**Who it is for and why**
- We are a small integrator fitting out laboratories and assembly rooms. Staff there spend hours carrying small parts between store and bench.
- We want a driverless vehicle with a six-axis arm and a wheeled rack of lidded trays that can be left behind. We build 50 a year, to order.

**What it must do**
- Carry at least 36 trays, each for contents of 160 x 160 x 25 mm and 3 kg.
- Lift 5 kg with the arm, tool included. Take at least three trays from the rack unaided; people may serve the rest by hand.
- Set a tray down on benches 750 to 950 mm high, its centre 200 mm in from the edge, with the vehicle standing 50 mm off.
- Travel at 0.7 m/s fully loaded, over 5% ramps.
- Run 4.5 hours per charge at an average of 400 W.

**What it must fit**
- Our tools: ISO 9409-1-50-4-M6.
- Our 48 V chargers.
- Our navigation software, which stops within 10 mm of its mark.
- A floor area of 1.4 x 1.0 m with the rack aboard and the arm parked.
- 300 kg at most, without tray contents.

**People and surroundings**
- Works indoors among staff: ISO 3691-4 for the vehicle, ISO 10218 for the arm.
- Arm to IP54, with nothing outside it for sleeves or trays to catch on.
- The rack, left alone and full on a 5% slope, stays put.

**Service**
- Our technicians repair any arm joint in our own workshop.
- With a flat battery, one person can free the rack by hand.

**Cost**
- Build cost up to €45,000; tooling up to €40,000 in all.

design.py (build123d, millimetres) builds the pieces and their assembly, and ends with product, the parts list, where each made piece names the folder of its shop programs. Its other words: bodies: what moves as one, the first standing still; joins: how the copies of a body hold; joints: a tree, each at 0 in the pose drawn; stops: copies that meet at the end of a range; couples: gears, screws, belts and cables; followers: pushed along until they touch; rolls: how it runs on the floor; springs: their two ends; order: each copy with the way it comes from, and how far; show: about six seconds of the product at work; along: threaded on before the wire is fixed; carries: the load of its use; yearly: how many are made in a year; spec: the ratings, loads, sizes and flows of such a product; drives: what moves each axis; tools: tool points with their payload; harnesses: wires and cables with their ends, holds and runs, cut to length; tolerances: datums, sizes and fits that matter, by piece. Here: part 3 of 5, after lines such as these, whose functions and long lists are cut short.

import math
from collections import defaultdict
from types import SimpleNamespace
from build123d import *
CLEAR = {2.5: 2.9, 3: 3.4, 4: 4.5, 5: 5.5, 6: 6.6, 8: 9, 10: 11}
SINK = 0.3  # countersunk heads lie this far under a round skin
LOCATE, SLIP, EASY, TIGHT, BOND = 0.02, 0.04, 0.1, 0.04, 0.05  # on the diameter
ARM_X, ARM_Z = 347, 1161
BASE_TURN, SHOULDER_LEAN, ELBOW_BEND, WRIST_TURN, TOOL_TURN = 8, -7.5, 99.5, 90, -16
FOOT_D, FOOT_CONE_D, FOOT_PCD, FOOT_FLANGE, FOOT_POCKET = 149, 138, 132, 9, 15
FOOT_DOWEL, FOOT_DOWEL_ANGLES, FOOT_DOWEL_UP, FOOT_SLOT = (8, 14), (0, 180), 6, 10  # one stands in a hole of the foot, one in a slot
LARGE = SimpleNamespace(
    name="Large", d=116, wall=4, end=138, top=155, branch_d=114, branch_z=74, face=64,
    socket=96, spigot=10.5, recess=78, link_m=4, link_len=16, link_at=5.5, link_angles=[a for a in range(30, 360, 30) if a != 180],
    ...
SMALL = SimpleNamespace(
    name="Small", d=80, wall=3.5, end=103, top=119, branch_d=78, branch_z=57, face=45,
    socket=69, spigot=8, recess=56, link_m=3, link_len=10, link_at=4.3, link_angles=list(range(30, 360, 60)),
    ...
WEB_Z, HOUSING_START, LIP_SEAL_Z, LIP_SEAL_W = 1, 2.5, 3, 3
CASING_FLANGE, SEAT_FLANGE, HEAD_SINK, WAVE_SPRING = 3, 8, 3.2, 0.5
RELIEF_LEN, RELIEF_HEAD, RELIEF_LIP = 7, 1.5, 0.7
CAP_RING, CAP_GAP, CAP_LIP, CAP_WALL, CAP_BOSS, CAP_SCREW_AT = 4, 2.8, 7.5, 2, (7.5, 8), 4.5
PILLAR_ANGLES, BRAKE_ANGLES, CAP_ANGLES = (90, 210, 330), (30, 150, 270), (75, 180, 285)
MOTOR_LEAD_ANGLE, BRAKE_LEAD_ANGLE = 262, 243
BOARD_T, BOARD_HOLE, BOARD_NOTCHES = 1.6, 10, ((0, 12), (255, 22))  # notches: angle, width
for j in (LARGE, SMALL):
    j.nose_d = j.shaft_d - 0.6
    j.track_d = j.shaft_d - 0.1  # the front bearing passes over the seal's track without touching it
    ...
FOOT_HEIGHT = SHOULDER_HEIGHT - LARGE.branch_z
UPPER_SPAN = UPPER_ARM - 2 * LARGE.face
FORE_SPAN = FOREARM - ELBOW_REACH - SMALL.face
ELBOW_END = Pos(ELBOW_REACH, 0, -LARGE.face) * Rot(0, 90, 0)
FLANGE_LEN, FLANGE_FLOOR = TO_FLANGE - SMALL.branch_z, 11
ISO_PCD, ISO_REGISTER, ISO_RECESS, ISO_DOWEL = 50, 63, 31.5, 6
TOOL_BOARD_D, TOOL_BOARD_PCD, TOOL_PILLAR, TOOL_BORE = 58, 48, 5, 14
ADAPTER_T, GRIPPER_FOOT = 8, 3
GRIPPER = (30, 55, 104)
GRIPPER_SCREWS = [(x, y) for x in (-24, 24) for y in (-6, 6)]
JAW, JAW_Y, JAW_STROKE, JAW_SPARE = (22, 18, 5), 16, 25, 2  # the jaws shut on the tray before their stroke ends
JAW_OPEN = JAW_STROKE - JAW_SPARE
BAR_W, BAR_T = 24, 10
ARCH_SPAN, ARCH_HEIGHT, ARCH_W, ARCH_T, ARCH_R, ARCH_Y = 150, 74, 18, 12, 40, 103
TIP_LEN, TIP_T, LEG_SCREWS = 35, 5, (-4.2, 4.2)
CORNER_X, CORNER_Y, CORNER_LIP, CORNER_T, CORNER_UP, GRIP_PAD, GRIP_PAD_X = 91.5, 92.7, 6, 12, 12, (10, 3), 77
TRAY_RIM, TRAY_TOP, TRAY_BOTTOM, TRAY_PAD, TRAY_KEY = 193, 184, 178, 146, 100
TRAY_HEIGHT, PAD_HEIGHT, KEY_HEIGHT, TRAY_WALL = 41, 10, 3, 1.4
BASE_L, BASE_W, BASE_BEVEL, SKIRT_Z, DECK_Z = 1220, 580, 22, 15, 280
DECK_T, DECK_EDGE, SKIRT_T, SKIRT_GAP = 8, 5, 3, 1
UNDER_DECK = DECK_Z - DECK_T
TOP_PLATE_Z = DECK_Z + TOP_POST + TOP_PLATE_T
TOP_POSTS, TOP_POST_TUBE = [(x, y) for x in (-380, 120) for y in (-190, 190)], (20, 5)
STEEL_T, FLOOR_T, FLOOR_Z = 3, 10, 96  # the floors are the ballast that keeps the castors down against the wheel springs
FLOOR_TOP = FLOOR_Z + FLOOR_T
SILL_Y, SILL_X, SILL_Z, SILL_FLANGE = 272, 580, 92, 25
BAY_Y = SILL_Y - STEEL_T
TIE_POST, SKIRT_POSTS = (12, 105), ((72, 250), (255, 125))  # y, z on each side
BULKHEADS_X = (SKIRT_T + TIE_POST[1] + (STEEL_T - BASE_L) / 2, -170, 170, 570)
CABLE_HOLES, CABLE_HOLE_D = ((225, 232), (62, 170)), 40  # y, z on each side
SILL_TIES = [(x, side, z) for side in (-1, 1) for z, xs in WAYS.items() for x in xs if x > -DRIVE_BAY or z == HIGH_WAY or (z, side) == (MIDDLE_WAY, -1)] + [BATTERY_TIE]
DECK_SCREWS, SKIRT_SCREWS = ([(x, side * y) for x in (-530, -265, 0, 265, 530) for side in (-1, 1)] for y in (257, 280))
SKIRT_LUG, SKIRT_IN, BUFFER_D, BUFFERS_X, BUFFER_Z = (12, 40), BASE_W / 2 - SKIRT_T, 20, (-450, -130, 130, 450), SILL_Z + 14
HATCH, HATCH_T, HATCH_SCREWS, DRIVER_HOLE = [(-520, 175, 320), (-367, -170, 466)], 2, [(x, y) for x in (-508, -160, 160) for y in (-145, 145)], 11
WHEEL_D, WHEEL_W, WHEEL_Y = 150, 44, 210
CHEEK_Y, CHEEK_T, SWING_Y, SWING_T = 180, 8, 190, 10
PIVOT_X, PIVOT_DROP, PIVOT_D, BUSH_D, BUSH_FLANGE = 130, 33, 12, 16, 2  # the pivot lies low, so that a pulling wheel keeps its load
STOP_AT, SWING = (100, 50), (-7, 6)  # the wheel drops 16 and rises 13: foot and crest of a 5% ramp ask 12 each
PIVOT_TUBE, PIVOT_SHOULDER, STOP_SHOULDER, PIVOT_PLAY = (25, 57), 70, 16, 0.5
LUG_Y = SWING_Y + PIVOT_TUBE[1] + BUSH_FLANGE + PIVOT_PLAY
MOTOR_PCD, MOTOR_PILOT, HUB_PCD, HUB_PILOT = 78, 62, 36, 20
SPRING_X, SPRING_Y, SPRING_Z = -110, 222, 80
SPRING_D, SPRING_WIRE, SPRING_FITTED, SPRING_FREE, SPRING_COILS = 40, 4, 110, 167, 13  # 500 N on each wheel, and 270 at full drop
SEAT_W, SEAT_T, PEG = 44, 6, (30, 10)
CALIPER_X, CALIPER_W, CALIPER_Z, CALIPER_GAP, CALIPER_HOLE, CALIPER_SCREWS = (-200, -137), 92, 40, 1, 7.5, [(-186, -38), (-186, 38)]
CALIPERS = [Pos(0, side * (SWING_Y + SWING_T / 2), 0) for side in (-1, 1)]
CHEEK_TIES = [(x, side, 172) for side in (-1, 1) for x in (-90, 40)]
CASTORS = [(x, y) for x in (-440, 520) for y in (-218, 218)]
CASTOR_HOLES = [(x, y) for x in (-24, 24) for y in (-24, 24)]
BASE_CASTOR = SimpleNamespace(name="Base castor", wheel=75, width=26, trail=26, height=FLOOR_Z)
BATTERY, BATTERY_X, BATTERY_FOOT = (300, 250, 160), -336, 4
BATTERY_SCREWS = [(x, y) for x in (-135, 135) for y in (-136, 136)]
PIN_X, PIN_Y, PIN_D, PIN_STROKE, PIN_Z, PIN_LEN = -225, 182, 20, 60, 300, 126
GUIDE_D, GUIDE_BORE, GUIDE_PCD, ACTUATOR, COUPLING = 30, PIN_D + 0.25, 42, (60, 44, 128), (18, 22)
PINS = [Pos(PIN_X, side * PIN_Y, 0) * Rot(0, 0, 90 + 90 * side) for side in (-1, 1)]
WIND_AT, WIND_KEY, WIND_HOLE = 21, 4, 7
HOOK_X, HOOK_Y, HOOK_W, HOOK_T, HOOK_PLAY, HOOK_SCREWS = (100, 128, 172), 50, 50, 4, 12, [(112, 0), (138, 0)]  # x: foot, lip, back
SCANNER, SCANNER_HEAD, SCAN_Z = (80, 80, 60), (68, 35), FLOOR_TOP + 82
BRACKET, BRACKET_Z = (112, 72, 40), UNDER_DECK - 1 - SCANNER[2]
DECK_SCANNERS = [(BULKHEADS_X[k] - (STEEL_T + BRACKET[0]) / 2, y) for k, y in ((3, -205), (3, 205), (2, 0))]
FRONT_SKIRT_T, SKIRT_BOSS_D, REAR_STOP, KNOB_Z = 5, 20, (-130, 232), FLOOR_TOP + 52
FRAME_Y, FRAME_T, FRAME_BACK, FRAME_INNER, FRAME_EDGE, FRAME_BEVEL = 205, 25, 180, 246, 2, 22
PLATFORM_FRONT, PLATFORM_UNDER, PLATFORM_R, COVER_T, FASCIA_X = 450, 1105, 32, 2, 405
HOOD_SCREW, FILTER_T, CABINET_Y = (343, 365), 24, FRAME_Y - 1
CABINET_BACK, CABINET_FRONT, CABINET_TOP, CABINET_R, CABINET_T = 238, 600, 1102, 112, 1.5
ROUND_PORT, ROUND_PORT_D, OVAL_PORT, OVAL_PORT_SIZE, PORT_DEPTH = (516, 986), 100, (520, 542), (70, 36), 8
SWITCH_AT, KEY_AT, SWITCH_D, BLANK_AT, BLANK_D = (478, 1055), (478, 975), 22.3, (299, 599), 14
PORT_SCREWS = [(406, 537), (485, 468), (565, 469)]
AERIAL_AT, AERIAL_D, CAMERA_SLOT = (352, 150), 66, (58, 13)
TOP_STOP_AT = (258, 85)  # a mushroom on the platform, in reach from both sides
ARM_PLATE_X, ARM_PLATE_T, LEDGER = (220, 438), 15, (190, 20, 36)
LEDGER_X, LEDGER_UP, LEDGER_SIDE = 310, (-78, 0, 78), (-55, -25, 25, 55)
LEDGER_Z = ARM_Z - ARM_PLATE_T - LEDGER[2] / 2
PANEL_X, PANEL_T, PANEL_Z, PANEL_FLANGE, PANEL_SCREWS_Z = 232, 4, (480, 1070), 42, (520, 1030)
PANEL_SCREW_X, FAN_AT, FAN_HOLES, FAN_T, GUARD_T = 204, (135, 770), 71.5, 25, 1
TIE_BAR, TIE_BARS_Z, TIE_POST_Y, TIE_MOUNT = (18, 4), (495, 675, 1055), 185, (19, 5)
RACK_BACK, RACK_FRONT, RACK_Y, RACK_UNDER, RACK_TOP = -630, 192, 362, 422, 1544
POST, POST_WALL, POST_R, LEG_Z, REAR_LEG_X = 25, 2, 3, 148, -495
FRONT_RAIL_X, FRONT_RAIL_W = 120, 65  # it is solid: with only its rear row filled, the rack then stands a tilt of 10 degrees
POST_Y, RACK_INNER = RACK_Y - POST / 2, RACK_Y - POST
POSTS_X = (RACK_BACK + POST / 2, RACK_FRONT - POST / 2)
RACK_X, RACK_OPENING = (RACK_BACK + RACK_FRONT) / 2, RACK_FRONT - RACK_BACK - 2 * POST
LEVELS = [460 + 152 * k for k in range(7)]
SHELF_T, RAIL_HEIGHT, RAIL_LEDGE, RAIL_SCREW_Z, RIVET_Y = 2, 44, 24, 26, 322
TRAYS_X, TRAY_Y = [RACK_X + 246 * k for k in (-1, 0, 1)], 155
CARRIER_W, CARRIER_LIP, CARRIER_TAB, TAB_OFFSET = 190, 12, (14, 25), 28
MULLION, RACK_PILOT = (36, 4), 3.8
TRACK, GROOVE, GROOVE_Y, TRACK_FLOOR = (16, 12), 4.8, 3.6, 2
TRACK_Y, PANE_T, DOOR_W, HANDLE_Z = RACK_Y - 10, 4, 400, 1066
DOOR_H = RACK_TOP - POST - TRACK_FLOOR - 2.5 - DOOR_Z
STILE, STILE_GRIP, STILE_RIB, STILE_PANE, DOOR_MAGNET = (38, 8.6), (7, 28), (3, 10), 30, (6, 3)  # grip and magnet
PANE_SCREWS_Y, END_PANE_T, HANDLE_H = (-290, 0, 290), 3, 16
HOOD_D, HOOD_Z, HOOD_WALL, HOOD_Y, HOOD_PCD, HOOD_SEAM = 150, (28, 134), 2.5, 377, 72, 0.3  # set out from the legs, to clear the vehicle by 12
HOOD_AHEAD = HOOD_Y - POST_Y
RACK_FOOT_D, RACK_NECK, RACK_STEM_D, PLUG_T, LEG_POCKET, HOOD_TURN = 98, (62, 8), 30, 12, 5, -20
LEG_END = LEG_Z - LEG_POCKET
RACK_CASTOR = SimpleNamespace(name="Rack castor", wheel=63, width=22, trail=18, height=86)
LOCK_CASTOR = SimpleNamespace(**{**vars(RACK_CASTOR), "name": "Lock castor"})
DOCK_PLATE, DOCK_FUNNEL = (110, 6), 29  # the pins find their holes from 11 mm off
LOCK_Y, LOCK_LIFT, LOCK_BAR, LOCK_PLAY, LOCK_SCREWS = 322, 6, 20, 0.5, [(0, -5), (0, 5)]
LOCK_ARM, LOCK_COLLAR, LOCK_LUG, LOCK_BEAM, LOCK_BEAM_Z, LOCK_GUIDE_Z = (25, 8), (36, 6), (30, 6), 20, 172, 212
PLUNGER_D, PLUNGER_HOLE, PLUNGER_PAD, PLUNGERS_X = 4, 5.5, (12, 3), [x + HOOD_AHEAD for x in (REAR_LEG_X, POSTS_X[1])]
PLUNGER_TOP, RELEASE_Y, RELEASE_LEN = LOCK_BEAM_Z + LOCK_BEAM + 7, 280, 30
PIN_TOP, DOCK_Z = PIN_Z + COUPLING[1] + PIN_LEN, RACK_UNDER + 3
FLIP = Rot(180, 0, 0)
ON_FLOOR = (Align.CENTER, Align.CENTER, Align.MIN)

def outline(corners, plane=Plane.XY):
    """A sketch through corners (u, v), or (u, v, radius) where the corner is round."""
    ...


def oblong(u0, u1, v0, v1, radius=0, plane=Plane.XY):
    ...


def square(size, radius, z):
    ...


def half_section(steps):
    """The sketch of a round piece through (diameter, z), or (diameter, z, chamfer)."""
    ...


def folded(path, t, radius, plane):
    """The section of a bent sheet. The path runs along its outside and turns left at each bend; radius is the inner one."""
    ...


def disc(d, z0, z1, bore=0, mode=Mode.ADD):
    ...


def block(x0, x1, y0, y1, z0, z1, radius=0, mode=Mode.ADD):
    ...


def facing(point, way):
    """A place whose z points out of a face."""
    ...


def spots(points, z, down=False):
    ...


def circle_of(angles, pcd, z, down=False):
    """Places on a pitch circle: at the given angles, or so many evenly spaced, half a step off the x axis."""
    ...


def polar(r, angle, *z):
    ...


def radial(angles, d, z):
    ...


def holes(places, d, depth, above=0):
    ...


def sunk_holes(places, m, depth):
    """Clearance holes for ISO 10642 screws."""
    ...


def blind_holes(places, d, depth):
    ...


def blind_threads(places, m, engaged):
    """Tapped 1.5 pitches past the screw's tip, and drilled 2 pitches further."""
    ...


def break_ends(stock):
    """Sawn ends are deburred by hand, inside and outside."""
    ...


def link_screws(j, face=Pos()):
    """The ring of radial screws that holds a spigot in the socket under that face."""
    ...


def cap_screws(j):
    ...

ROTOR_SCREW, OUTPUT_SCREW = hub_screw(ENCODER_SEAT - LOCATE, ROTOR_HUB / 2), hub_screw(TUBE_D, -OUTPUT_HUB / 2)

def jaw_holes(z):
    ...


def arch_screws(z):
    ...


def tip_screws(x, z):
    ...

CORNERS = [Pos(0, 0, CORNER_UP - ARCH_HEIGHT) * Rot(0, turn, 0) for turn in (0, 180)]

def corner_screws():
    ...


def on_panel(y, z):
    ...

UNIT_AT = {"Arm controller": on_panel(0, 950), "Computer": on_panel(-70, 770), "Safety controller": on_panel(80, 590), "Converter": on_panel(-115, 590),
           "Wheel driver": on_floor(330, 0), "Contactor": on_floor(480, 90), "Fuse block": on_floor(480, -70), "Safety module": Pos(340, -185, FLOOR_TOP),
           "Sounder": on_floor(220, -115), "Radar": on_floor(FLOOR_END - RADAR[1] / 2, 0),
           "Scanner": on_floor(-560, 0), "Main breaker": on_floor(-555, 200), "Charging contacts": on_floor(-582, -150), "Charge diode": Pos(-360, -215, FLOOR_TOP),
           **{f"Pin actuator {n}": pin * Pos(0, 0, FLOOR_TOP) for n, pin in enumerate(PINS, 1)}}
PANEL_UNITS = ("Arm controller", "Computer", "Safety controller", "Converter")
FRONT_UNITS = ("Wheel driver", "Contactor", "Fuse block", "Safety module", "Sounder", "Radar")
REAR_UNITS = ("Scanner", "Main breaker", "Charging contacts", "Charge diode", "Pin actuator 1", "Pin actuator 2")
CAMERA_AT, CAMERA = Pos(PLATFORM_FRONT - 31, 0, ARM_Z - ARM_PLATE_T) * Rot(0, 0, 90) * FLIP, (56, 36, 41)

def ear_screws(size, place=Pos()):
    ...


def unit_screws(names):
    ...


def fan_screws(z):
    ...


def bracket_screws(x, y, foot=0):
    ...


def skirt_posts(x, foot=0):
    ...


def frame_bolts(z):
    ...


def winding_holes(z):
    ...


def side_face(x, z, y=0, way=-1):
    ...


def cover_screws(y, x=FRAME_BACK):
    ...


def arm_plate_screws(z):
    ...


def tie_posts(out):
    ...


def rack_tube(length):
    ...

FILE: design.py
def make_front_rail():
    with BuildPart() as rail:
        Box(FRONT_RAIL_W, POST, 2 * RACK_INNER, align=ON_FLOOR)
        break_ends(rail)
    return rail.part


def make_docking_plate():
    with BuildPart() as plate:
        block(-DOCK_PLATE[0] / 2, DOCK_PLATE[0] / 2, -RACK_INNER, RACK_INNER, 0, DOCK_PLATE[1])
        holes(spots([(0, -PIN_Y), (0, PIN_Y)], DOCK_PLATE[1]), PIN_D + 1, DOCK_PLATE[1])
        with Locations((0, -PIN_Y, 0), (0, PIN_Y, 0)):
            Cone(DOCK_FUNNEL / 2, PIN_D / 2, (DOCK_FUNNEL - PIN_D) / 2, align=ON_FLOOR, mode=Mode.SUBTRACT)
        extrude(Pos(0, LOCK_Y) * square(LOCK_BAR + LOCK_PLAY, 0, 0), DOCK_PLATE[1], mode=Mode.SUBTRACT)
        holes([Pos(-PIN_X, 0, 0) * p for p in winding_holes(DOCK_PLATE[1])], WIND_HOLE, DOCK_PLATE[1])
        holes([Pos(0, RELEASE_Y, DOCK_PLATE[1])], 8, DOCK_PLATE[1])
    return plate.part


def make_lock_guide():
    with BuildPart() as guide:
        rack_tube(DOCK_Z - LOCK_GUIDE_Z)
    return guide.part


def make_lock_collar():
    """The lower of the bar's two greased bearings."""
    with BuildPart() as collar:
        extrude(square(LOCK_COLLAR[0], 6, 0), -LOCK_COLLAR[1])
        extrude(square(LOCK_BAR + LOCK_PLAY, 0, 0), -LOCK_COLLAR[1], mode=Mode.SUBTRACT)
    return collar.part


def make_lock_bar():
    with BuildPart() as bar:
        extrude(square(LOCK_BAR, 0, 0), PIN_TOP - LOCK_BEAM_Z)
        blind_threads(spots(LOCK_SCREWS, 0, down=True), 5, 10)
    return bar.part


def make_lock_arm():
    w, t = LOCK_ARM
    with BuildPart() as arm:
        block(-w / 2, w / 2, PIN_Y - LOCK_Y - w / 2, w / 2, 0, t, 3)
    return arm.part


def make_lock_lug():
    w, t = LOCK_LUG
    with BuildPart() as lug:
        block(-w / 2, w / 2, -LOCK_BAR / 2 - 4, HOOD_Y - LOCK_Y + LOCK_BEAM / 2 + 4, -t, 0, 4)
        holes(spots(LOCK_SCREWS, 0), CLEAR[5] + 0.5, t)
    return lug.part


def make_lock_beam():
    span = PLUNGERS_X[1] - PLUNGERS_X[0]
    with BuildPart() as beam:
        extrude(square(LOCK_BEAM, POST_R, -12), span + 24)
        extrude(square(LOCK_BEAM - 2 * POST_WALL, POST_R - POST_WALL, -12), span + 24, mode=Mode.SUBTRACT)
        holes([facing((0, LOCK_BEAM / 2, z), (0, 1, 0)) for z in (0, span)], PLUNGER_HOLE, LOCK_BEAM)
        break_ends(beam)
    return beam.part


def make_leg_plug():
    with BuildPart() as plug:
        extrude(square(POST - 2 * POST_WALL - 0.4, 1.5, 0), PLUG_T)
        holes([Pos(0, 0, PLUG_T)], 8, PLUG_T)
    return plug.part


def make_mullion():
    with BuildPart() as mullion:
        block(-MULLION[0] / 2, MULLION[0] / 2, -MULLION[1], 0, RACK_UNDER + POST + 1, RACK_TOP - POST - 1)
        holes([side_face(0, z + RAIL_SCREW_Z, way=1) for z in LEVELS[::3]], 4, MULLION[1])
    return mullion.part


def make_shelf_rail():
    with BuildPart() as rail:
        extrude(folded([(0, RAIL_HEIGHT), (0, 0), (RAIL_LEDGE, 0)], SHELF_T, SHELF_T, Plane.YZ), RACK_OPENING / 2 + POST - 2, both=True)
        holes([side_face(x - RACK_X, RAIL_SCREW_Z) for x in POSTS_X], CLEAR[5] + 0.5, SHELF_T)
        holes([side_face(0, RAIL_SCREW_Z)], CLEAR[4] + 0.5, SHELF_T)
        holes(spots([(x - RACK_X, RACK_INNER - RIVET_Y) for x in TRAYS_X], SHELF_T), 4.2, SHELF_T)
    return rail.part

def make_tray_carrier():
    half, long, (tab_w, tab_h) = CARRIER_W / 2, RACK_INNER - 5, CARRIER_TAB
    tabs = [y - TAB_OFFSET + edge * tab_w / 2 for y in (-TRAY_Y, TRAY_Y) for edge in (-1, 1)]
    with BuildPart() as carrier:
        extrude(folded([(-half, tab_h), (-half, 0), (half, 0), (half, tab_h)], SHELF_T, SHELF_T, Plane.XZ), long, both=True)
        for y0, y1 in zip([-long, *tabs[1::2]], [*tabs[::2], long]):
            block(-half, half, y0, y1, CARRIER_LIP, tab_h, mode=Mode.SUBTRACT)
        for y, w, reach in ((-TRAY_Y, TRAY_KEY + 1, TRAY_KEY + 1), (TRAY_Y, TRAY_KEY + 1, TRAY_KEY + 1), (0, 150, 150), (-272, 150, 66), (272, 150, 66)):
            block(-w / 2, w / 2, y - reach / 2, y + reach / 2, 0, SHELF_T, 10, Mode.SUBTRACT)
        holes(spots([(0, -RIVET_Y), (0, RIVET_Y)], SHELF_T), 4.2, SHELF_T)
    return carrier.part


def track_section():
    w, high = TRACK
    grooves = [c for y in (GROOVE_Y, -GROOVE_Y) for c in ((y + GROOVE / 2, high), (y + GROOVE / 2, TRACK_FLOOR), (y - GROOVE / 2, TRACK_FLOOR), (y - GROOVE / 2, high))]
    return [(-w / 2, 0), (w / 2, 0), (w / 2, high), *grooves, (-w / 2, high)]


def make_door_track():
    with BuildPart() as track:
        extrude(outline(track_section(), Plane.YZ), RACK_OPENING / 2 - 4, both=True)
    return track.part


def make_door():
    with BuildPart() as door:
        extrude(oblong(-DOOR_W / 2, DOOR_W / 2 - STILE_PANE, 0, DOOR_H, 8, Plane.XZ), PANE_T / 2, both=True)
    return door.part


def stile_section():
    """From the edge that shuts on the post: a finger groove, a rib, and the slot for the pane."""
    (w, t), (near, far), (rib, proud), slot = STILE, STILE_GRIP, STILE_RIB, (PANE_T + EASY) / 2
    return [(0, t / 2), (-w, t / 2), (-w, slot), (-STILE_PANE, slot), (-STILE_PANE, -slot), (-w, -slot), (-w, -t / 2), (-far - rib, -t / 2), (-far - rib, -proud),
            (-far, -proud), (-far, 0), (-near, 0), (-near, -t / 2), (0, -t / 2)]


def make_door_stile():
    """Keeps the pane, which is set into it with glazing silicone, from bowing out of its tracks. Its magnet holds on the post with 9 N."""
    with BuildPart() as stile:
        extrude(outline(stile_section()), DOOR_H / 2 - TRACK[1], both=True)
        blind_holes([facing((0, 0, 0), (1, 0, 0))], DOOR_MAGNET[0] + EASY, DOOR_MAGNET[1])
    return stile.part


def handle_section():
    return [(0, 0), (-20, 0), (-20, -3), (-3, -3), (-3, -20), (0, -20)]


def make_door_handle():
    with BuildPart() as handle:
        extrude(outline(handle_section()), HANDLE_H / 2, both=True)
    return handle.part


def pane_screws(x):
    return [facing((x, y, z), (-1, 0, 0)) for y in PANE_SCREWS_Y for z in (RACK_UNDER + POST / 2, RACK_TOP - POST / 2)]


def make_end_pane():
    with BuildPart() as pane:
        extrude(oblong(4 - RACK_Y, RACK_Y - 4, RACK_UNDER, RACK_TOP, 4, Plane.YZ), -END_PANE_T)
        holes(pane_screws(-END_PANE_T), 7.5, END_PANE_T)  # room for the pane to grow
    return pane.part


LEG_OFFSET = math.hypot(HOOD_AHEAD, HOOD_Y - POST_Y)


def leg_pocket():
    """The leg's end stands in it, so that the foot cannot turn about its screw"""
    return Pos(LEG_OFFSET, 0, 0) * Rot(0, 0, 45) * square(POST + 0.3, POST_R, 0)


def make_castor_foot(plunger=False):
    low, seat, (neck, high) = RACK_CASTOR.height - LEG_Z, HOOD_Z[1] - LEG_Z, RACK_NECK
    with BuildPart() as foot:
        revolve(half_section([(0, low), (RACK_STEM_D, low, 1), (RACK_STEM_D, seat), (RACK_FOOT_D, seat), (RACK_FOOT_D, 0, 1.5), (neck, 0), (neck, high, 1.5), (0, high)]), Axis.Z)
        blind_threads([Pos(0, 0, low) * FLIP], 10, 15)
        extrude(Pos(0, 0, high) * leg_pocket(), -high - LEG_POCKET, mode=Mode.SUBTRACT)
        sunk_holes([Pos(LEG_OFFSET, 0, seat) * FLIP], 8, -seat)
        blind_threads([Rot(0, 0, HOOD_TURN) * p for p in circle_of(4, HOOD_PCD, seat, down=True)], 4, 7.5)
        if plunger:
            disc(PLUNGER_HOLE, low, high, mode=Mode.SUBTRACT)
    return foot.part


def hood_section(inset, raised=0):
    """Half the hood's outline, from its mouth to the flat on top."""
    (low, high), r, top = HOOD_Z, HOOD_D / 2 - inset, HOOD_Z[1] - inset + raised
    with BuildSketch(Plane.XZ) as section:
        with BuildLine():
            Spline((r - 19, low), (r - 4, low + 27), (r, low + 60), (r - 8, high - 18 - inset / 2), (RACK_FOOT_D / 2 - 4, top), tangents=((0.7, 0.7), (-1, 0)))
            Polyline((RACK_FOOT_D / 2 - 4, top), (0, top), (0, low), (r - 19, low))
        make_face()
    return section.sketch


def hood_room():
    """The inside; its ceiling has draft for the slide, and is one wall thick at the screws."""
    with BuildPart() as room:
        revolve(hood_section(HOOD_WALL, 0.4), Axis.Z, 180)
        with Locations(Pos(0, polar(HOOD_PCD / 2, 45)[1], HOOD_Z[1] - HOOD_WALL) * Rot(-0.6, 0, 0)):
            Box(HOOD_D, HOOD_D, 5, align=ON_FLOOR, mode=Mode.SUBTRACT)
    return room.part


def make_hood_half():
    with BuildPart() as half:
        revolve(hood_section(0), Axis.Z, 180)
        add(hood_room(), mode=Mode.SUBTRACT)
        block(-HOOD_D, HOOD_D, -1, HOOD_SEAM, 0, HOOD_Z[1], mode=Mode.SUBTRACT)
        holes([Pos(0, 0, HOOD_Z[1])], RACK_STEM_D + 1.5, 2 * HOOD_WALL)
        holes(circle_of(4, HOOD_PCD, HOOD_Z[1])[:2], CLEAR[4], 2 * HOOD_WALL)
    return half.part


# ======== Where each copy lies, what holds it, and when it goes in ========

PLACES, BODIES = defaultdict(list), defaultdict(list, frame=[])
JOINS, JOINTS, STOPS, COUPLES, FOLLOWERS, DRIVES, SPRINGS, WHEELS = [], [], [], [], [], [], [], []
UP, DOWN, AHEAD, BEHIND = (0, 0, 1), (0, 0, -1), (1, 0, 0), (-1, 0, 0)


def at(place, point=(0, 0, 0)):
    return [round(v, 4) for v in (place * Pos(*point)).position]


def way(place, direction=UP):
    return [round(v, 6) for v in (place * Pos(*direction)).position - place.position]


def fit(name, places, body="frame"):
    """Copies of a piece on a body: the name of the one, or the names of the many."""
    if isinstance(places, Location):
        return fit(name, [places], body)[0]
    names = [f"{name}-{len(PLACES[name]) + k + 1}" for k in range(len(places))]
    PLACES[name] += places
    BODIES[body] += names
    return names


def put(names, direction=UP, travel=60):
    return {"put": [names] if isinstance(names, str) else list(names), "from": list(direction), "travel": travel}


def group(name, steps, direction=UP, travel=200):
    return [{"group": name, "steps": steps}, put("@" + name, direction, travel)]


def screws(kind, m, length, places, body="frame"):
    """Fits the screws, and gives their steps: one for each direction."""
    steps = defaultdict(list)
    for name, place in zip(fit(f"{kind} screw M{m}x{length}", places, body), places):
        steps[tuple(way(place))].append(name)
    return [put(names, direction, length + 15) for direction, names in steps.items()]


def within(frame, places):
    return [frame * p for p in places]


def joint(name, kind, on, moves, point, axis, **more):
    JOINTS.append({"name": name, "type": kind, "on": on, "moves": moves, "at": list(point), "axis": list(axis), **more})


def castor(c, place, body):
    name = f"{c.name.lower()} {len(PLACES[c.name + ' head']) + 1}"
    place *= Rot(0, 0, 180)  # it trails as the vehicle travels, scanner first
    axle = place * facing((-c.trail, 0, c.wheel / 2), (0, 1, 0))
    parts = [fit(c.name + " head", place, body), fit(c.name + " fork", place, name + " fork"), fit(c.name + " wheel", axle, name + " wheel")]
    joint(name + " swivel", "hinge", body, name + " fork", at(place, (0, 0, c.height - 8)), UP)
    joint(name + " roll", "hinge", name + " fork", name + " wheel", at(axle), way(axle))
    WHEELS.append([name + " roll", parts[2]])
    if c is LOCK_CASTOR:
        parts.append(fit(c.name + " plunger", place, "floor lock"))
    return put(parts, DOWN)


def chassis_steps():
    floors = [fit(name, Pos(0, 0, FLOOR_Z)) for name in ("Rear floor", "Front floor")]
    sills = fit("Sill", [Rot(0, 0, turn) * Pos(0, -SILL_Y, UNDER_DECK) for turn in (0, 180)])
    bulkheads = fit("Bulkhead", [Pos(x, 0, FLOOR_TOP) for x in BULKHEADS_X])
    cheeks = fit("Drive cheek", [Pos(0, side * (CHEEK_Y + CHEEK_T / 2), WHEEL_D / 2) for side in (-1, 1)])
    lugs = fit("Pivot lug", [Pos(0, side * (LUG_Y + SWING_T / 2), WHEEL_D / 2) for side in (-1, 1)])
    nuts = fit("Weld nut", spots(DECK_SCREWS, UNDER_DECK - STEEL_T, down=True))
    top = SPRING_Z + SPRING_FITTED
    seats = fit("Spring seat", [Pos(SPRING_X, side * SPRING_Y, top + SEAT_T / 2) * Rot(0, 0, 90 - 90 * side) for side in (-1, 1)])
    pegs = fit("Spring peg", [Pos(SPRING_X, side * SPRING_Y, top - PEG[1]) for side in (-1, 1)])
    bracket_nuts = fit("Weld nut", [p * FLIP for x, y in DECK_SCANNERS for p in bracket_screws(x + BRACKET[0] / 2 + STEEL_T, y)])
    JOINS.extend([a, bulkheads[k], "weld"] for a, k in zip(bracket_nuts, (3, 3, 3, 3, 2, 2)))
    JOINS.extend([a, b, "weld"] for a in floors + bulkheads for b in sills)
    JOINS.extend([b, floors[k // 2], "weld"] for k, b in enumerate(bulkheads))
    JOINS.extend([a, b, "weld"] for a in cheeks for b in bulkheads[1:3])
    JOINS.extend([a, b, "weld"] for a, b in zip(seats + pegs + lugs + nuts, cheeks + seats + bulkheads[2:3] * 2 + [sills[y > 0] for _, y in DECK_SCREWS]))
    nutted = lambda k: [put(sills[k]), put(nuts[k::2], DOWN, 200)]
    steps = [*nutted(0), put(floors, (0, 1, 0)), put(bulkheads, (0, 1, 0), 600), put(cheeks, UP, 250), put(lugs, BEHIND), put(bracket_nuts, AHEAD, 20), put(seats, UP, 100), put(pegs, DOWN, 150),
             *group("far sill", nutted(1), (0, 1, 0), 60)]
    grommets = [(k, side * CABLE_HOLES[0][0], CABLE_HOLES[0][1]) for k in range(3) for side in (-1, 1)] + [(2, side * CABLE_HOLES[1][0], CABLE_HOLES[1][1]) for side in (-1, 1)]
    names = fit("Grommet", [facing((BULKHEADS_X[k], y, z), AHEAD) for k, y, z in grommets])
    JOINS.extend([name, bulkheads[g[0]], "snap"] for name, g in zip(names, grommets))
    steps.append(put(names, AHEAD, 20))
    mounts = fit("Tie mount", [facing((x, side * BAY_Y, z), (0, -side, 0)) for x, side, z in SILL_TIES])
    JOINS.extend([name, sills[tie[1] > 0], "glue"] for name, tie in zip(mounts, SILL_TIES))
    steps += [{"put": [name for name, tie in zip(mounts, SILL_TIES) if tie[1] == side], "path": [[0, -40 * side, 0], [0, 0, 100]]} for side in (-1, 1)]
    for cheek, side in zip(cheeks, (-1, 1)):
        mounts = fit("Tie mount", [facing((x, side * CHEEK_Y, z), (0, -side, 0)) for x, on, z in CHEEK_TIES if on == side])
        JOINS.extend([name, cheek, "glue"] for name in mounts)
        steps.append(put(mounts, (0, -side, 0), 40))
    for sill, side in zip(sills, (-1, 1)):
        buffers = fit("Skirt buffer", [facing((x, side * SILL_Y, BUFFER_Z), (0, -side, 0)) for x in BUFFERS_X])
        JOINS.extend([name, sill, "glue"] for name in buffers)
        steps.append(put(buffers, (0, side, 0), 40))
    steps += [castor(BASE_CASTOR, Pos(x, y, 0), "frame") for x, y in CASTORS]
    return steps + screws("Cap", 6, 12, [Pos(x, y, 0) * p for x, y in CASTORS for p in spots(CASTOR_HOLES, FLOOR_Z - 4, down=True)])


def wheel_steps(n, side):
    swing, wheel, out, inward = f"swing arm {n}", f"drive wheel {n}", (0, side, 0), (0, -side, 0)
    across = lambda x, z, y, direction=out: facing((x, side * y, WHEEL_D / 2 + z), direction)
    on_pivot = lambda y, direction=out: across(PIVOT_X, -PIVOT_DROP, y, direction)
    axle, foot = across(0, 0, SWING_Y), Pos(SPRING_X, side * SPRING_Y, SPRING_Z)
    arm, tube = fit("Swing arm", Pos(0, side * (SWING_Y + SWING_T / 2), WHEEL_D / 2), swing), fit("Pivot tube", on_pivot(SWING_Y), swing)
    seat, peg = fit("Spring seat", foot * Pos(0, side * BUSH_FLANGE, -SEAT_T / 2) * Rot(0, 0, 90 - 90 * side), swing), fit("Spring peg", foot, swing)
    bushes = fit("Pivot bush", [on_pivot(SWING_Y - BUSH_FLANGE), on_pivot(LUG_Y - PIVOT_PLAY, inward)], swing)
    drive, output, spring = fit("Wheel drive", axle, swing), fit("Wheel drive output", axle, wheel), fit("Wheel spring", foot)
    tyre = fit("Drive wheel", across(0, 0, WHEEL_Y), wheel)
    pivot, stop = fit("Pivot screw", on_pivot(LUG_Y, inward)), fit("Stop screw", across(*STOP_AT, CHEEK_Y + CHEEK_T))
    nuts = fit("Lock nut", [on_pivot(LUG_Y + SWING_T), across(*STOP_AT, CHEEK_Y, inward)])
    JOINS.extend([[seat, arm, "weld"], [peg, seat, "weld"], [tube, arm, "weld"], *([bush, tube, "press"] for bush in bushes)])
    joint(swing, "hinge", "frame", swing, at(on_pivot(SWING_Y + PIVOT_TUBE[1] / 2)), (0, 1, 0), range=list(SWING))  # the wheel drops where the floor does
    joint(wheel, "hinge", swing, wheel, at(axle), (0, 1, 0))
    STOPS.extend({"joint": swing, "at": end, "between": [arm, stop]} for end in SWING)
    SPRINGS.append({"copy": spring, "from": ["frame", at(foot, (0, 0, SPRING_FITTED))], "to": [swing, at(foot)]})
    DRIVES.append({"joint": wheel, "by": [drive, output], "rated": 22, "peak": 66, "speed": 900, "brake": True})
    WHEELS.append([wheel, tyre])
    built = [put(arm), put(seat, inward, 80), put(peg), put(tube, out), put(bushes[0], inward), put(bushes[1], out), put([drive, output], inward),
             *screws("Cap", 6, 20, within(axle, circle_of(4, MOTOR_PCD, SWING_T)), swing),
             put(tyre, out), *screws("Cap", 6, 16, within(axle, circle_of(4, HUB_PCD, WHEEL_Y - SWING_Y + 10)), wheel), put(spring)]
    return [*group(swing, built, DOWN), put(pivot, inward, 100), put(stop, out, 40), put(nuts[0], out, 20), put(nuts[1], inward, 20),
            put(fit("Caliper", CALIPERS[n - 1]), DOWN, 80), *screws("Cap", 6, 20, within(CALIPERS[n - 1], spots(CALIPER_SCREWS, FLOOR_TOP)))]


def power_steps():
    steps = [put([fit(name, UNIT_AT[name]) for name in FRONT_UNITS + REAR_UNITS[:-2]], UP, 200)]
    for n, side in ((1, -1), (2, 1)):
        pin, place = f"docking pin {n}", Pos(PIN_X, side * PIN_Y, PIN_Z)
        unit = [fit("Pin actuator", UNIT_AT[f"Pin actuator {n}"]), fit("Actuator rod", place, pin)]
        joint(pin, "slide", "frame", pin, at(place), UP, range=[-PIN_STROKE, 0])
        DRIVES.append({"joint": pin, "by": unit, "rated": 200, "peak": 300, "speed": 20, "brake": True})  # it is the lead screw that locks itself
        steps += [put(unit, UP, 200), put(fit("Rod coupling", place, pin))]
    battery, bulkhead = Pos(BATTERY_X, 0, FLOOR_TOP), BULKHEADS_X[0]
    post_screws = fit("Button screw M4x10", [p * FLIP for p in skirt_posts(bulkhead + STEEL_T / 2)])
    scanners, front = spots(DECK_SCANNERS, BRACKET_Z), fit("Front skirt", Pos(BASE_L / 2 - FRONT_SKIRT_T, 0, SKIRT_Z))
    bosses = fit("Skirt boss", [p * FLIP for p in skirt_posts(BULKHEADS_X[3] + STEEL_T / 2)])
    JOINS.extend([front, boss, "glue"] for boss in bosses)
    boss_screws = fit("Button screw M4x10", skirt_posts(BULKHEADS_X[3] - STEEL_T / 2))
    from_bay = lambda names, x: [{"put": names[k::2], "path": [[x, 0, 0], [0, inward, 0], [0, 0, 200]]} for k, inward in enumerate((40, -40))]
    # A front scanner is changed with its bracket, whose screws face the bay under the cabinet
    fixings = fit("Cap screw M5x16", [p for x, y in DECK_SCANNERS for p in bracket_screws(x + BRACKET[0] / 2 - STEEL_T, y)])
    return [*steps, put(fit("Scanner bracket", scanners), UP, 110), {"put": fixings, "path": [[-125, 0, 0], [0, 0, 200]]},
            put(fit("Scanner", scanners), UP, 100), *screws("Cap", 4, 8, unit_screws(FRONT_UNITS + REAR_UNITS) + [p for place in scanners for p in ear_screws(SCANNER, place)]),
            put(bosses, AHEAD), *from_bay(boss_screws, -125), put(front, AHEAD), put(fit("Skirt post", skirt_posts(bulkhead - STEEL_T / 2)), BEHIND, 110), *from_bay(post_screws, 25),
            put(fit("Battery", battery), UP, 200), *screws("Cap", 6, 12, within(battery, spots(BATTERY_SCREWS, BATTERY_FOOT)))]


def side_skirt_steps(side):
    skirt, inward = fit("Side skirt", Pos(0, 0, SKIRT_Z) * Rot(0, 0, 90 + 90 * side)), (0, -side, 0)
    lugs = fit("Skirt lug", [Pos(x, side * (SKIRT_IN - SKIRT_LUG[0] / 2), UNDER_DECK - SKIRT_LUG[0] / 2) * Rot(0, 0, 90 - 90 * side) for x, y in SKIRT_SCREWS if y * side > 0])
    JOINS.extend([lug, skirt, "weld"] for lug in lugs)
    return group(skirt + " with its lugs", [put(skirt), put(lugs, inward)], (0, side, 0), 60)


def body_steps():
    deck = fit("Deck", Pos(0, 0, DECK_Z))
    cowls = fit("Scanner cowl", [place * Rot(0, 0, turn) for place, turn in zip(spots(DECK_SCANNERS, DECK_Z), (0, 180))])
    JOINS.extend([cowl, deck, "glue"] for cowl in cowls)
    stop = facing((-BASE_L / 2, *REAR_STOP), BEHIND)
    rear = [put(fit("Rear skirt", Pos(-BASE_L / 2, 0, SKIRT_Z))), put(fit("Stop button", stop), BEHIND), put(fit("Panel nut", stop * Pos(0, 0, -SKIRT_T) * FLIP), AHEAD)]
    frames = [fit("Near side frame", Pos(0, -FRAME_Y, 0)), fit("Far side frame", Pos(0, FRAME_Y, 0))]
    steps = group("body", [put(deck), put(cowls), put(frames), *screws("Cap", 8, 25, frame_bolts(UNDER_DECK))], UP, 320)
    guides, hook = within(Pos(0, 0, TOP_PLATE_Z), PINS), Pos(0, HOOK_Y, TOP_PLATE_Z)
    return [*steps, *screws("Sunk", 5, 16, spots(DECK_SCREWS, DECK_Z)), *side_skirt_steps(-1), *side_skirt_steps(1), *screws("Sunk", 4, 20, spots(SKIRT_SCREWS, DECK_Z)),
            *group("rear skirt", rear, BEHIND, 60), *screws("Button", 4, 10, skirt_posts(-BASE_L / 2)),
            put(fit("Battery hatch", Pos(0, 0, DECK_Z))), *screws("Button", 4, 10, spots(HATCH_SCREWS, DECK_Z + HATCH_T)),
            put([fit("Docking pin", pin * Pos(0, 0, PIN_Z + COUPLING[1]), f"docking pin {n}") for n, pin in enumerate(PINS, 1)]),
            put(fit("Top post", spots(TOP_POSTS, DECK_Z))), put(fit("Top plate", Pos(0, 0, TOP_PLATE_Z)), UP, 150), *screws("Sunk", 6, 50, spots(TOP_POSTS, TOP_PLATE_Z)),
            put(fit("Pin guide", guides), UP, 150), *screws("Cap", 4, 16, [g * p for g in guides for p in circle_of(3, GUIDE_PCD, 8)]),
            put(fit("Rack hook", hook)), *screws("Cap", 6, 12, within(hook, spots(HOOK_SCREWS, HOOK_T)))]


def pedestal_steps():
    steps = [put(fit("Equipment plate", Pos()), BEHIND, 80), put(fit("Ledger", [Pos(LEDGER_X, side * (FRAME_Y - LEDGER[1] / 2), LEDGER_Z) for side in (-1, 1)]))]
    for side in (-1, 1):
        steps += screws("Cap", 6, 16, [side_face(PANEL_SCREW_X, z, side * (FRAME_Y - PANEL_T), -side) for z in PANEL_SCREWS_Z])
        steps += screws("Cap", 8, 35, [side_face(LEDGER_X + x, LEDGER_Z, side * (FRAME_Y - LEDGER[1]), -side) for x in LEDGER_SIDE])
    steps += [put([*(fit(name, UNIT_AT[name]) for name in PANEL_UNITS), fit("Fan", on_panel(*FAN_AT))], AHEAD), put(fit("Fan guard", on_panel(*FAN_AT) * Pos(0, 0, FAN_T)), AHEAD),
              *screws("Cap", 4, 6, unit_screws(PANEL_UNITS)), *screws("Cap", 4, 30, within(on_panel(*FAN_AT), fan_screws(FAN_T + GUARD_T)))]
    steps += [put(fit("Tie post", tie_posts(0)), AHEAD), *screws("Button", 4, 10, [p * FLIP for p in tie_posts(-PANEL_T)]),
              put(fit("Tie bar", [on_panel(0, z) * Pos(0, 0, TIE_POST[1] + TIE_BAR[1] / 2) for z in TIE_BARS_Z]), AHEAD), *screws("Button", 4, 10, tie_posts(TIE_POST[1] + TIE_BAR[1]))]
    plate = [put(fit("Arm plate", Pos(0, 0, ARM_Z))), put(fit("Camera", CAMERA_AT), DOWN), *screws("Button", 4, 10, ear_screws(CAMERA, CAMERA_AT)),
             put(fit("Aerial", Pos(*AERIAL_AT, ARM_Z))), put(fit("Aerial nut", Pos(*AERIAL_AT, ARM_Z - ARM_PLATE_T) * FLIP), DOWN)]
    return steps + group("arm plate", plate, UP, 80) + screws("Cap", 8, 20, arm_plate_screws(ARM_Z - 8.5))


def cover_steps():
    cover, fascia = fit("Platform cover", Pos()), fit("Fascia", Pos(0, 0, PLATFORM_UNDER))
    JOINS.append([fascia, cover, "weld"])
    stop = [put(fit("Stop button", Pos(*TOP_STOP_AT, ARM_Z + COVER_T))), put(fit("Panel nut", Pos(*TOP_STOP_AT, ARM_Z) * FLIP), DOWN)]
    return [*group("platform cover", [put(cover), put(fascia, DOWN), *stop], UP, 900),
            *screws("Button", 4, 10, [p for side in (-1, 1) for p in cover_screws(side * (FRAME_Y + FRAME_T / 2), FRAME_BACK - COVER_T)])]


def cabinet_steps():
    """Two screws hold the cabinet; it slides off forward, clear of the frames on a washer at each screw."""
    near_way, far_way, inside = (0, -1, 0), (0, 1, 0), CABINET_Y - CABINET_T
    hood, near, far = fit("Cabinet hood", Pos()), fit("Near side panel", Pos(0, -CABINET_Y, 0)), fit("Far side panel", Pos(0, inside, 0))
    nuts = fit("Clinch nut", [side_face(*HOOD_SCREW, side * inside, -side) for side in (-1, 1)])
    washers = fit("Washer", [side_face(*HOOD_SCREW, side * CABINET_Y, side) for side in (-1, 1)])
    cup, plug = fit("Round port cup", side_face(*ROUND_PORT, -inside)), fit("Blanking plug", side_face(*BLANK_AT, -CABINET_Y))
    filters = fit("Air filter", [Pos(0, -CABINET_Y, 0), Pos(0, CABINET_Y + FILTER_T, 0)])
    JOINS.extend([[near, hood, "weld"], [far, hood, "weld"], [nuts[0], near, "press"], [nuts[1], far, "press"], [cup, near, "glue"], [plug, near, "snap"],
                  [washers[0], near, "glue"], [washers[1], far, "glue"], [filters[0], "Near side frame-1", "press"], [filters[1], "Far side frame-1", "press"]])
    steps = [put(hood), *group("near panel", [put(near), put(nuts[0], far_way)], near_way, 60), *group("far panel", [put(far), put(nuts[1], near_way)], far_way, 60),
             put(washers[0], near_way), put(washers[1], far_way), put(cup, far_way), put(fit("Oval port cup", Pos(0, -inside, 0)), far_way),
             put(fit("Port screw", [side_face(*p, -CABINET_Y) for p in PORT_SCREWS]), near_way, 20), put(plug, near_way),
             put(fit("Key switch", side_face(*KEY_AT, CABINET_Y, 1)), far_way), put(fit("Panel nut", side_face(*KEY_AT, inside)), near_way),
             put(fit("Flush stop button", side_face(*SWITCH_AT, -CABINET_Y)), near_way), put(fit("Panel nut", side_face(*SWITCH_AT, -inside, 1)), far_way),
             put(fit("Stop button", side_face(*SWITCH_AT, CABINET_Y, 1)), far_way), put(fit("Panel nut", side_face(*SWITCH_AT, inside)), near_way)]
    return [*group("cabinet", steps, AHEAD, 400), *screws("Cap", 5, 16, [side_face(*HOOD_SCREW, side * (FRAME_Y + FRAME_T - 14), side) for side in (-1, 1)]),
            put(filters[0], near_way), put(filters[1], far_way)]


# The arm's chain. The output frame of joints 1 and 2 lies on the link before, and their housing frame is turned on it; from joint 3 on it is the other way round
LINKS = ["frame", "shoulder", "upper arm", "forearm", "wrist 1", "wrist 2", "hand"]
SIZE, HOUSING, OUTPUT = {n: LARGE if n < 4 else SMALL for n in range(1, 7)}, {}, {}
OUTPUT[1] = Pos(ARM_X, 0, ARM_Z + FOOT_HEIGHT)
HOUSING[1] = OUTPUT[1] * Rot(0, 0, 90 + BASE_TURN)
OUTPUT[2] = HOUSING[1] * LARGE.branch
HOUSING[2] = OUTPUT[2] * Rot(0, 0, 180 + SHOULDER_LEAN)
UPPER_AT = HOUSING[2] * LARGE.branch
HOUSING[3] = UPPER_AT * Pos(0, 0, UPPER_SPAN) * FLIP * LARGE.branch.inverse()
OUTPUT[3] = HOUSING[3] * Rot(0, 0, ELBOW_BEND - 180)
FORE_AT = OUTPUT[3] * ELBOW_END
HOUSING[4] = FORE_AT * Pos(0, 0, FORE_SPAN) * Rot(0, 180, 0) * SMALL.branch.inverse()
WRIST_LIFT = SHOULDER_LEAN + ELBOW_BEND - 90
OUTPUT[4] = HOUSING[4] * Rot(0, 0, 180 + WRIST_LIFT)
HOUSING[5] = OUTPUT[4] * SMALL.branch.inverse()
OUTPUT[5] = HOUSING[5] * Rot(0, 0, -WRIST_TURN)
HOUSING[6] = OUTPUT[5] * SMALL.branch.inverse()
OUTPUT[6] = HOUSING[6] * Rot(0, 0, 180 + TOOL_TURN)
GRIPPER_AT = OUTPUT[6] * Pos(0, 0, -FLANGE_LEN - ADAPTER_T)
HELD_TRAY = GRIPPER_AT * Pos(0, 0, -GRIPPER[2] - JAW[2] - BAR_T - ARCH_HEIGHT - PAD_HEIGHT)
POSE = {1: (BASE_TURN, 175), 2: (SHOULDER_LEAN, 175), 3: (ELBOW_BEND, 160), 4: (WRIST_LIFT, 175), 5: (WRIST_TURN, 175), 6: (TOOL_TURN, 175)}
RATIO, RELIEFS = 100, {}


def relief_of(n):
    return "Thick strain relief" if n < 3 else "Thin strain relief"

def arm_joint_steps(n):
    """One joint, built on the bench: the housing, then the drive module into it."""
    j, here, out = SIZE[n], HOUSING[n], OUTPUT[n]
    rides = n < 3  # J1 and J2 ride on their own output
    body, driven = (LINKS[n], LINKS[n - 1]) if rides else (LINKS[n - 1], LINKS[n])
    name, rotor, rear, front = f"J{n}", f"J{n} rotor", way(here), way(here, DOWN)
    piece = lambda what, on=body, z=0: fit(f"{j.name} {what}", (out if on == driven else here) * Pos(0, 0, z), on)
    housing, casing, stator, shaft_seal, plate, spring = map(piece, ("housing", "motor casing", "stator", "shaft seal", "rear plate", "wave spring"))
    spline, brake, outer, seal = map(piece, ("circular spline", "brake", "output bearing outer ring", "output seal"))
    shaft, magnet, cam, hub, brake_disc = (piece(what, rotor) for what in ("rotor shaft", "rotor", "wave generator", "brake hub", "brake disc"))
    flange, tube, cup, inner = (piece(what, driven) for what in ("output flange", "output tube", "flexspline", "output bearing inner ring"))
    bearings = [[piece("rotor bearing outer ring", body, z), piece("rotor bearing inner ring", rotor, z)] for z in (j.front_z, j.rear_z)]
    lead = here * radial([MOTOR_LEAD_ANGLE], j.casing_d, j.lead_z)[0]
    bush = fit(f"{j.name} lead bush", lead, body)
    rotor_ring, output_ring = fit("Rotor encoder ring", here * Pos(0, 0, j.encoder_z), rotor), fit("Output encoder ring", out * Pos(0, 0, j.track_z), driven)
    tube_seal, mouth = fit("Tube seal", here * Pos(0, 0, j.spline_z), rotor), fit(relief_of(n), out * Pos(0, 0, WEB_Z + RELIEF_LEN) * FLIP, driven)
    RELIEFS[n] = [mouth]

    def with_set_screw(ring, place, on):
        return group(f"{ring} with its screw", [put(ring), put(fit("Set screw", place, on), way(place), 20)], rear, 60)

    JOINS.extend([[stator, casing, "press"], [shaft_seal, casing, "press"], [seal, housing, "press"], [tube_seal, cam, "press"], [bush, casing, "press"], [mouth, tube, "press"],
                  *([b[1], shaft, "press"] for b in bearings), [magnet, shaft, "glue"], [cam, shaft, "glue"], [hub, shaft, "glue"], [tube, flange, "glue"], [bearings[0][0], casing, "glue"]])
    angle, half = POSE[n]
    joint(name, "hinge", LINKS[n - 1], LINKS[n], at(here, (0, 0, j.cross_z + j.cross_w / 2)), rear, range=[-half - angle, half - angle])
    joint(rotor, "hinge", body, rotor, at(here, (0, 0, j.stack_z)), rear)
    COUPLES.append({"follows": rotor, "drive": name, "ratio": RATIO if rides else -RATIO, "between": [cam, cup], "unit": True})
    # Within J2's rating, 5 kg is held without end out to 690 mm. Full reach asks 109 N m, which the motor gives (1.5 x 100 x 0.75), and is for passing through
    DRIVES.append({"joint": name, "by": [stator, magnet], "rated": 78 if j is LARGE else 9, "peak": 204 if j is LARGE else 36, "speed": 180, "brake": True})
    # The casing has cooled from taking the stator before any rubber, grease or glue goes in
    module = [put(casing), put(stator, rear), put(bush, way(lead), 20), *group(rotor, [put(shaft), put(magnet, rear), put(bearings[0], front), put(bearings[1], rear)], rear, 80),
              put(spring, rear), put(plate, rear), put(fit(f"{j.name} pillar", within(here, circle_of(PILLAR_ANGLES, j.pillar_pcd, j.brake_z)), body), rear), put(hub, rear),
              put([brake, brake_disc], rear), *screws("Cap", j.brake_m, j.brake_len, within(here, circle_of(BRAKE_ANGLES, j.brake_pcd, j.brake_z + j.brake_w - HEAD_SINK)), body),
              put(fit("Encoder shim", here * Pos(0, 0, j.shoulder_z), rotor), rear), *with_set_screw(rotor_ring, here * Pos(0, 0, j.encoder_z) * ROTOR_SCREW, rotor), put(shaft_seal, front),
              *group(name + " wave generator", [put(cam), put(tube_seal, front)], front, 60), put([spline, cup], front),
              *screws("Cap", j.spline_m, j.spline_len, within(here, circle_of(j.spline_n, j.spline_pcd, j.spline_z, down=True)), body)]
    return [put(housing), *group(name + " module", module, front, 140), put([outer, inner], front),
            *screws("Cap", 3, j.module_len, within(here, circle_of(j.module_angles, j.module_pcd, j.cross_z + HEAD_SINK, down=True)), body), put(seal, front),
            *group(name + " output", [put(flange), put(tube, rear)], front, 140), *screws("Cap", j.out_m, j.out_len, within(out, circle_of(j.out_n, j.out_pcd, WEB_Z, down=True)), driven),
            *with_set_screw(output_ring, out * Pos(0, 0, j.track_z) * OUTPUT_SCREW, driven), put(mouth, front, 20)]


def board_steps(n):
    """The board goes in when the joint is on the arm and its wires are drawn in and tied."""
    j, here, body = SIZE[n], HOUSING[n], LINKS[n if n < 3 else n - 1]
    board = fit(f"{j.name} drive board", here * Pos(0, 0, j.board_z), body)
    RELIEFS[n].append(fit(relief_of(n), here * Pos(0, 0, j.board_z - RELIEF_LIP), body))
    JOINS.append([RELIEFS[n][1], board, "snap"])
    return [put(board, way(here)), put(RELIEFS[n][1], way(here), 20), *screws("Button", 3, 6, within(here, circle_of(PILLAR_ANGLES, j.pillar_pcd, j.board_z + BOARD_T)), body)]


def ring_steps(j, face, body, length=None):
    return screws("Sunk", j.link_m, length or j.link_len, link_screws(j, face), body)


def arm_steps():
    foot = Pos(ARM_X, 0, ARM_Z)
    upper_end, fore_end = HOUSING[3] * LARGE.branch, HOUSING[4] * SMALL.branch
    dowels = fit("Foot dowel", within(foot, circle_of(FOOT_DOWEL_ANGLES, FOOT_PCD, FOOT_DOWEL_UP - FOOT_DOWEL[1])))
    JOINS.extend([dowel, "Arm plate-1", "press"] for dowel in dowels)

    def built(n, direction, *ring):
        return [*group(f"J{n}", arm_joint_steps(n), direction, 40), *ring_steps(SIZE[n], *ring), *board_steps(n)]

    steps = [put(dowels), put(fit("Foot", foot)), *screws("Cap", 8, 25, within(foot, circle_of(4, FOOT_PCD, FOOT_FLANGE))),
             *built(1, UP, OUTPUT[1], "frame"), *built(2, way(OUTPUT[2]), OUTPUT[2], "shoulder")]
    collars = fit("Collar", [UPPER_AT, upper_end], "upper arm")
    steps += [put(collars[0], way(UPPER_AT)), put(fit("Upper arm tube", UPPER_AT, "upper arm"), way(UPPER_AT)), *ring_steps(LARGE, UPPER_AT, "upper arm", 20),
              put(collars[1], way(UPPER_AT)), *built(3, way(UPPER_AT), upper_end, "upper arm", 20),
              put(fit("Elbow", OUTPUT[3], "forearm"), way(OUTPUT[3], DOWN)), *ring_steps(LARGE, OUTPUT[3], "forearm"),
              put(fit("Forearm tube", FORE_AT, "forearm"), way(FORE_AT)), *ring_steps(SMALL, FORE_AT, "forearm"), *built(4, way(FORE_AT), fore_end, "forearm")]
    for n in (4, 5):
        steps += built(n + 1, way(OUTPUT[n], DOWN), OUTPUT[n], LINKS[n])
    steps += hand_steps()
    for n, j in SIZE.items():
        here, body = HOUSING[n], LINKS[n if n < 3 else n - 1]
        steps += [put(fit(f"{j.name} cap ring", here * Pos(0, 0, j.end + CAP_GAP / 2), body), way(here)), put(fit(f"{j.name} cap", here, body), way(here)),
                  *(put(fit("Forming screw", p, body), way(p), 20) for p in within(here, cap_screws(j)))]
    return steps


def hand_steps():
    out, floor = OUTPUT[6], FLANGE_FLOOR - FLANGE_LEN
    face = out * Pos(0, 0, -FLANGE_LEN)
    flange, dowel = fit("Tool flange", out, "hand"), fit("Dowel", face * Pos(0, ISO_PCD / 2, -5), "hand")
    JOINS.append([dowel, flange, "press"])
    steps = group("flange", [put(flange), put(dowel, DOWN), put(fit("Tool pillar", within(out, circle_of([0, 180], TOOL_BOARD_PCD, floor)), "hand")),
                             put(fit("Tool board", out * Pos(0, 0, floor + TOOL_PILLAR), "hand")),
                             *screws("Button", 3, 6, within(out, circle_of([0, 180], TOOL_BOARD_PCD, floor + TOOL_PILLAR + BOARD_T)), "hand")], DOWN, 40)
    steps += [*ring_steps(SMALL, out, "hand"), put(fit("Gripper adapter", face, "hand"), DOWN), *screws("Sunk", 6, 16, within(face, circle_of(4, ISO_PCD, SINK - ADAPTER_T, down=True)), "hand")]
    sides = [GRIPPER_AT * Pos(0, 0, -GRIPPER[2]) * Rot(0, 0, turn) for turn in (0, 180)]
    body, jaws = fit("Gripper body", GRIPPER_AT, "hand"), [fit("Gripper jaw", side, f"jaw {n}") for n, side in enumerate(sides, 1)]
    steps += [put([body, jaws[0]], DOWN), put(jaws[1], way(sides[1], (0, 1, 0))),  # the gripper comes with both jaws in it
              *screws("Button", 4, 10, within(GRIPPER_AT, spots(GRIPPER_SCREWS, -GRIPPER_FOOT, down=True)), "hand")]
    for n, side in enumerate(sides, 1):
        jaw, bar = f"jaw {n}", side * Pos(0, 0, -JAW[2])
        tips = [bar * Pos(x * (ARCH_SPAN - ARCH_W) / 2, 0, -BAR_T - ARCH_HEIGHT) for x in (-1, 1)]
        joint(jaw, "slide", "hand", jaw, at(side), way(side, (0, 1, 0)), range=[-JAW_SPARE, JAW_OPEN])
        places = within(bar * Pos(0, 0, -BAR_T), CORNERS)
        corners, pads = fit("Finger corner", places, jaw), fit("Grip pad", [p * facing((GRIP_PAD_X, CORNER_Y, 0), (0, 1, 0)) for p in places], jaw)
        JOINS.extend([pad, corner, "glue"] for pad, corner in zip(pads, corners))
        finger = [put(fit("Finger arch", bar * Pos(0, 0, -BAR_T), jaw)), put(fit("Finger bar", bar, jaw)), *screws("Sunk", 4, 20, within(bar, arch_screws(0)), jaw),
                  put(fit("Finger tip", tips, jaw), DOWN), *screws("Sunk", 3, 10, [tip * p for tip in tips for p in tip_screws(0, -TIP_T)], jaw),
                  put(corners, way(side, (0, -1, 0)), 40), *screws("Sunk", 3, 20, [place * p for place in places for p in corner_screws()], jaw), put(pads, way(side, (0, -1, 0)), 40)]
        steps += group(f"finger {n}", finger, DOWN, 40) + screws("Sunk", 4, 14, within(bar, jaw_holes(-BAR_T)), jaw)
    COUPLES.append({"follows": "jaw 2", "drive": "jaw 1", "ratio": 1, "between": jaws[::-1], "unit": True})
    # Tips and lips cage the tray. Without power the brake keeps the jaws shut against 150 N; in a stop of 2.2 g a full tray pushes on them with 69
    DRIVES.append({"joint": "jaw 1", "by": [body, jaws[0]], "rated": 150, "peak": 150, "speed": 60, "brake": True})
    return steps


def tray_steps(places, carriers, body):
    trays, lids = fit("Tray", places, body), fit("Tray lid", [p * Pos(0, 0, TRAY_HEIGHT) for p in places], body)
    JOINS.extend([a, b, "rests"] for a, b in [*zip(trays, carriers), *zip(lids, trays)])
    return [put(trays, UP, 45), put(lids, UP, 20)]


def rack_frame_steps():
    part = lambda name, places: fit(name, places, "rack")
    upright = lambda x, z: [Pos(x, side * POST_Y, z) * Rot(0, 0, 90 + 90 * side) for side in (-1, 1)]
    low, high = RACK_UNDER + POST / 2, RACK_TOP - POST / 2
    rear, front, legs = part("Rear post", upright(POSTS_X[0], RACK_UNDER)), part("Front post", upright(POSTS_X[1], LEG_END)), part("Rear leg", upright(REAR_LEG_X, LEG_END))
    rails = part("Side rail", [facing((RACK_BACK + POST, side * POST_Y, z), AHEAD) * Rot(0, 0, 180) for z in (low, high) for side in (-1, 1)])
    across = lambda x, z: facing((x, -RACK_INNER, z), (0, 1, 0))
    cross = [*part("Cross rail", [across(POSTS_X[0], z) for z in (low, high)]), part("Front rail", across(FRONT_RAIL_X, low))]
    dock = part("Docking plate", Pos(PIN_X, 0, DOCK_Z))
    for k in (0, 1):
        JOINS.extend([[rail, post[k], "weld"] for rail in rails[k::2] for post in (rear, front)] + [[c, rear[k], "weld"] for c in cross[:2]]
                     + [[other, rails[k], "weld"] for other in (legs[k], cross[2], dock)])
    steps = [put(cross[0]), put(rear, BEHIND), put(cross[1]), put(rails, AHEAD), put([cross[2], dock], DOWN), put(front, AHEAD), put(legs, DOWN)]
    feet = [(x, side) for x in (REAR_LEG_X, POSTS_X[1]) for side in (-1, 1)]
    plugs = part("Leg plug", [Pos(x, side * POST_Y, LEG_END) for x, side in feet])
    caps = part("Post cap", [Pos(x, side * POST_Y, RACK_TOP) for x in POSTS_X for side in (-1, 1)])
    JOINS.extend([[a, b, "weld"] for a, b in zip(plugs, legs + front)] + [[a, b, "press"] for a, b in zip(caps, rear + front)])
    steps += [put(plugs, DOWN), put(caps)]
    for x, side in feet:
        spot = Pos(x + HOOD_AHEAD, side * HOOD_Y, 0)
        here = spot * Rot(0, 0, math.degrees(math.atan2(side * (POST_Y - HOOD_Y), -HOOD_AHEAD)))
        hood, (foot, c) = here * Rot(0, 0, HOOD_TURN), (("Castor foot", RACK_CASTOR), ("Lock foot", LOCK_CASTOR))[side > 0]
        steps += [put(part(foot, here * Pos(0, 0, LEG_Z)), DOWN), *screws("Sunk", 8, 20, [here * Pos(LEG_OFFSET, 0, HOOD_Z[1]) * FLIP], "rack"),
                  *(put(part("Hood half", hood * Rot(0, 0, turn)), DOWN) for turn in (0, 180)),
                  *screws("Button", 4, 10, within(hood, circle_of(4, HOOD_PCD, HOOD_Z[1] - HOOD_WALL, down=True)), "rack"), castor(c, spot, "rack")]
    return steps


def floor_lock_steps():
    """The plungers' nuts are set with the wheels locked, and the beam level."""
    lock, level = "floor lock", lambda z: Pos(PIN_X, LOCK_Y, z)
    nuts = lambda z, down: put(fit("Plunger nut", spots([(x, HOOD_Y) for x in PLUNGERS_X], z, down), lock))
    guide, collar = (fit(name, level(LOCK_GUIDE_Z), "rack") for name in ("Lock guide", "Lock collar"))
    bar, arm, lug = fit("Lock bar", level(LOCK_BEAM_Z), lock), fit("Lock arm", level(PIN_TOP), lock), fit("Lock lug", level(LOCK_BEAM_Z), lock)
    beam = fit("Lock beam", facing((PLUNGERS_X[0], HOOD_Y, LOCK_BEAM_Z + LOCK_BEAM / 2), AHEAD), lock)
    JOINS.extend([[guide, "Docking plate-1", "weld"], [collar, guide, "weld"], [arm, bar, "weld"], [lug, beam, "weld"]])
    joint(lock, "slide", "rack", lock, at(level(DOCK_Z)), UP, range=[-LOCK_LIFT, 0])
    STOPS.append({"joint": lock, "at": -LOCK_LIFT, "between": ["Lock castor plunger-1", "Lock castor wheel-1"]})
    FOLLOWERS.append({"joint": lock, "between": [arm, "Docking pin-2"], "toward": -1})
    return [put(guide, DOWN), put(collar, DOWN), nuts(LOCK_BEAM_Z, True), {"group": "lock beam", "steps": [put(beam), put(lug, DOWN)]}, {"put": ["@lock beam"], "path": [[0, 0, 30], [0, 100, 0]]},
            *group("lock bar", [put(bar), put(arm)], UP, 280), *screws("Cap", 5, 16, within(level(LOCK_BEAM_Z), spots(LOCK_SCREWS, -LOCK_LUG[1], down=True)), lock),
            nuts(LOCK_BEAM_Z + LOCK_BEAM, False), put(fit("Release screw", Pos(PIN_X, RELEASE_Y, PIN_TOP - LOCK_LIFT - 3 - RELEASE_LEN) * FLIP, "rack"), DOWN)]
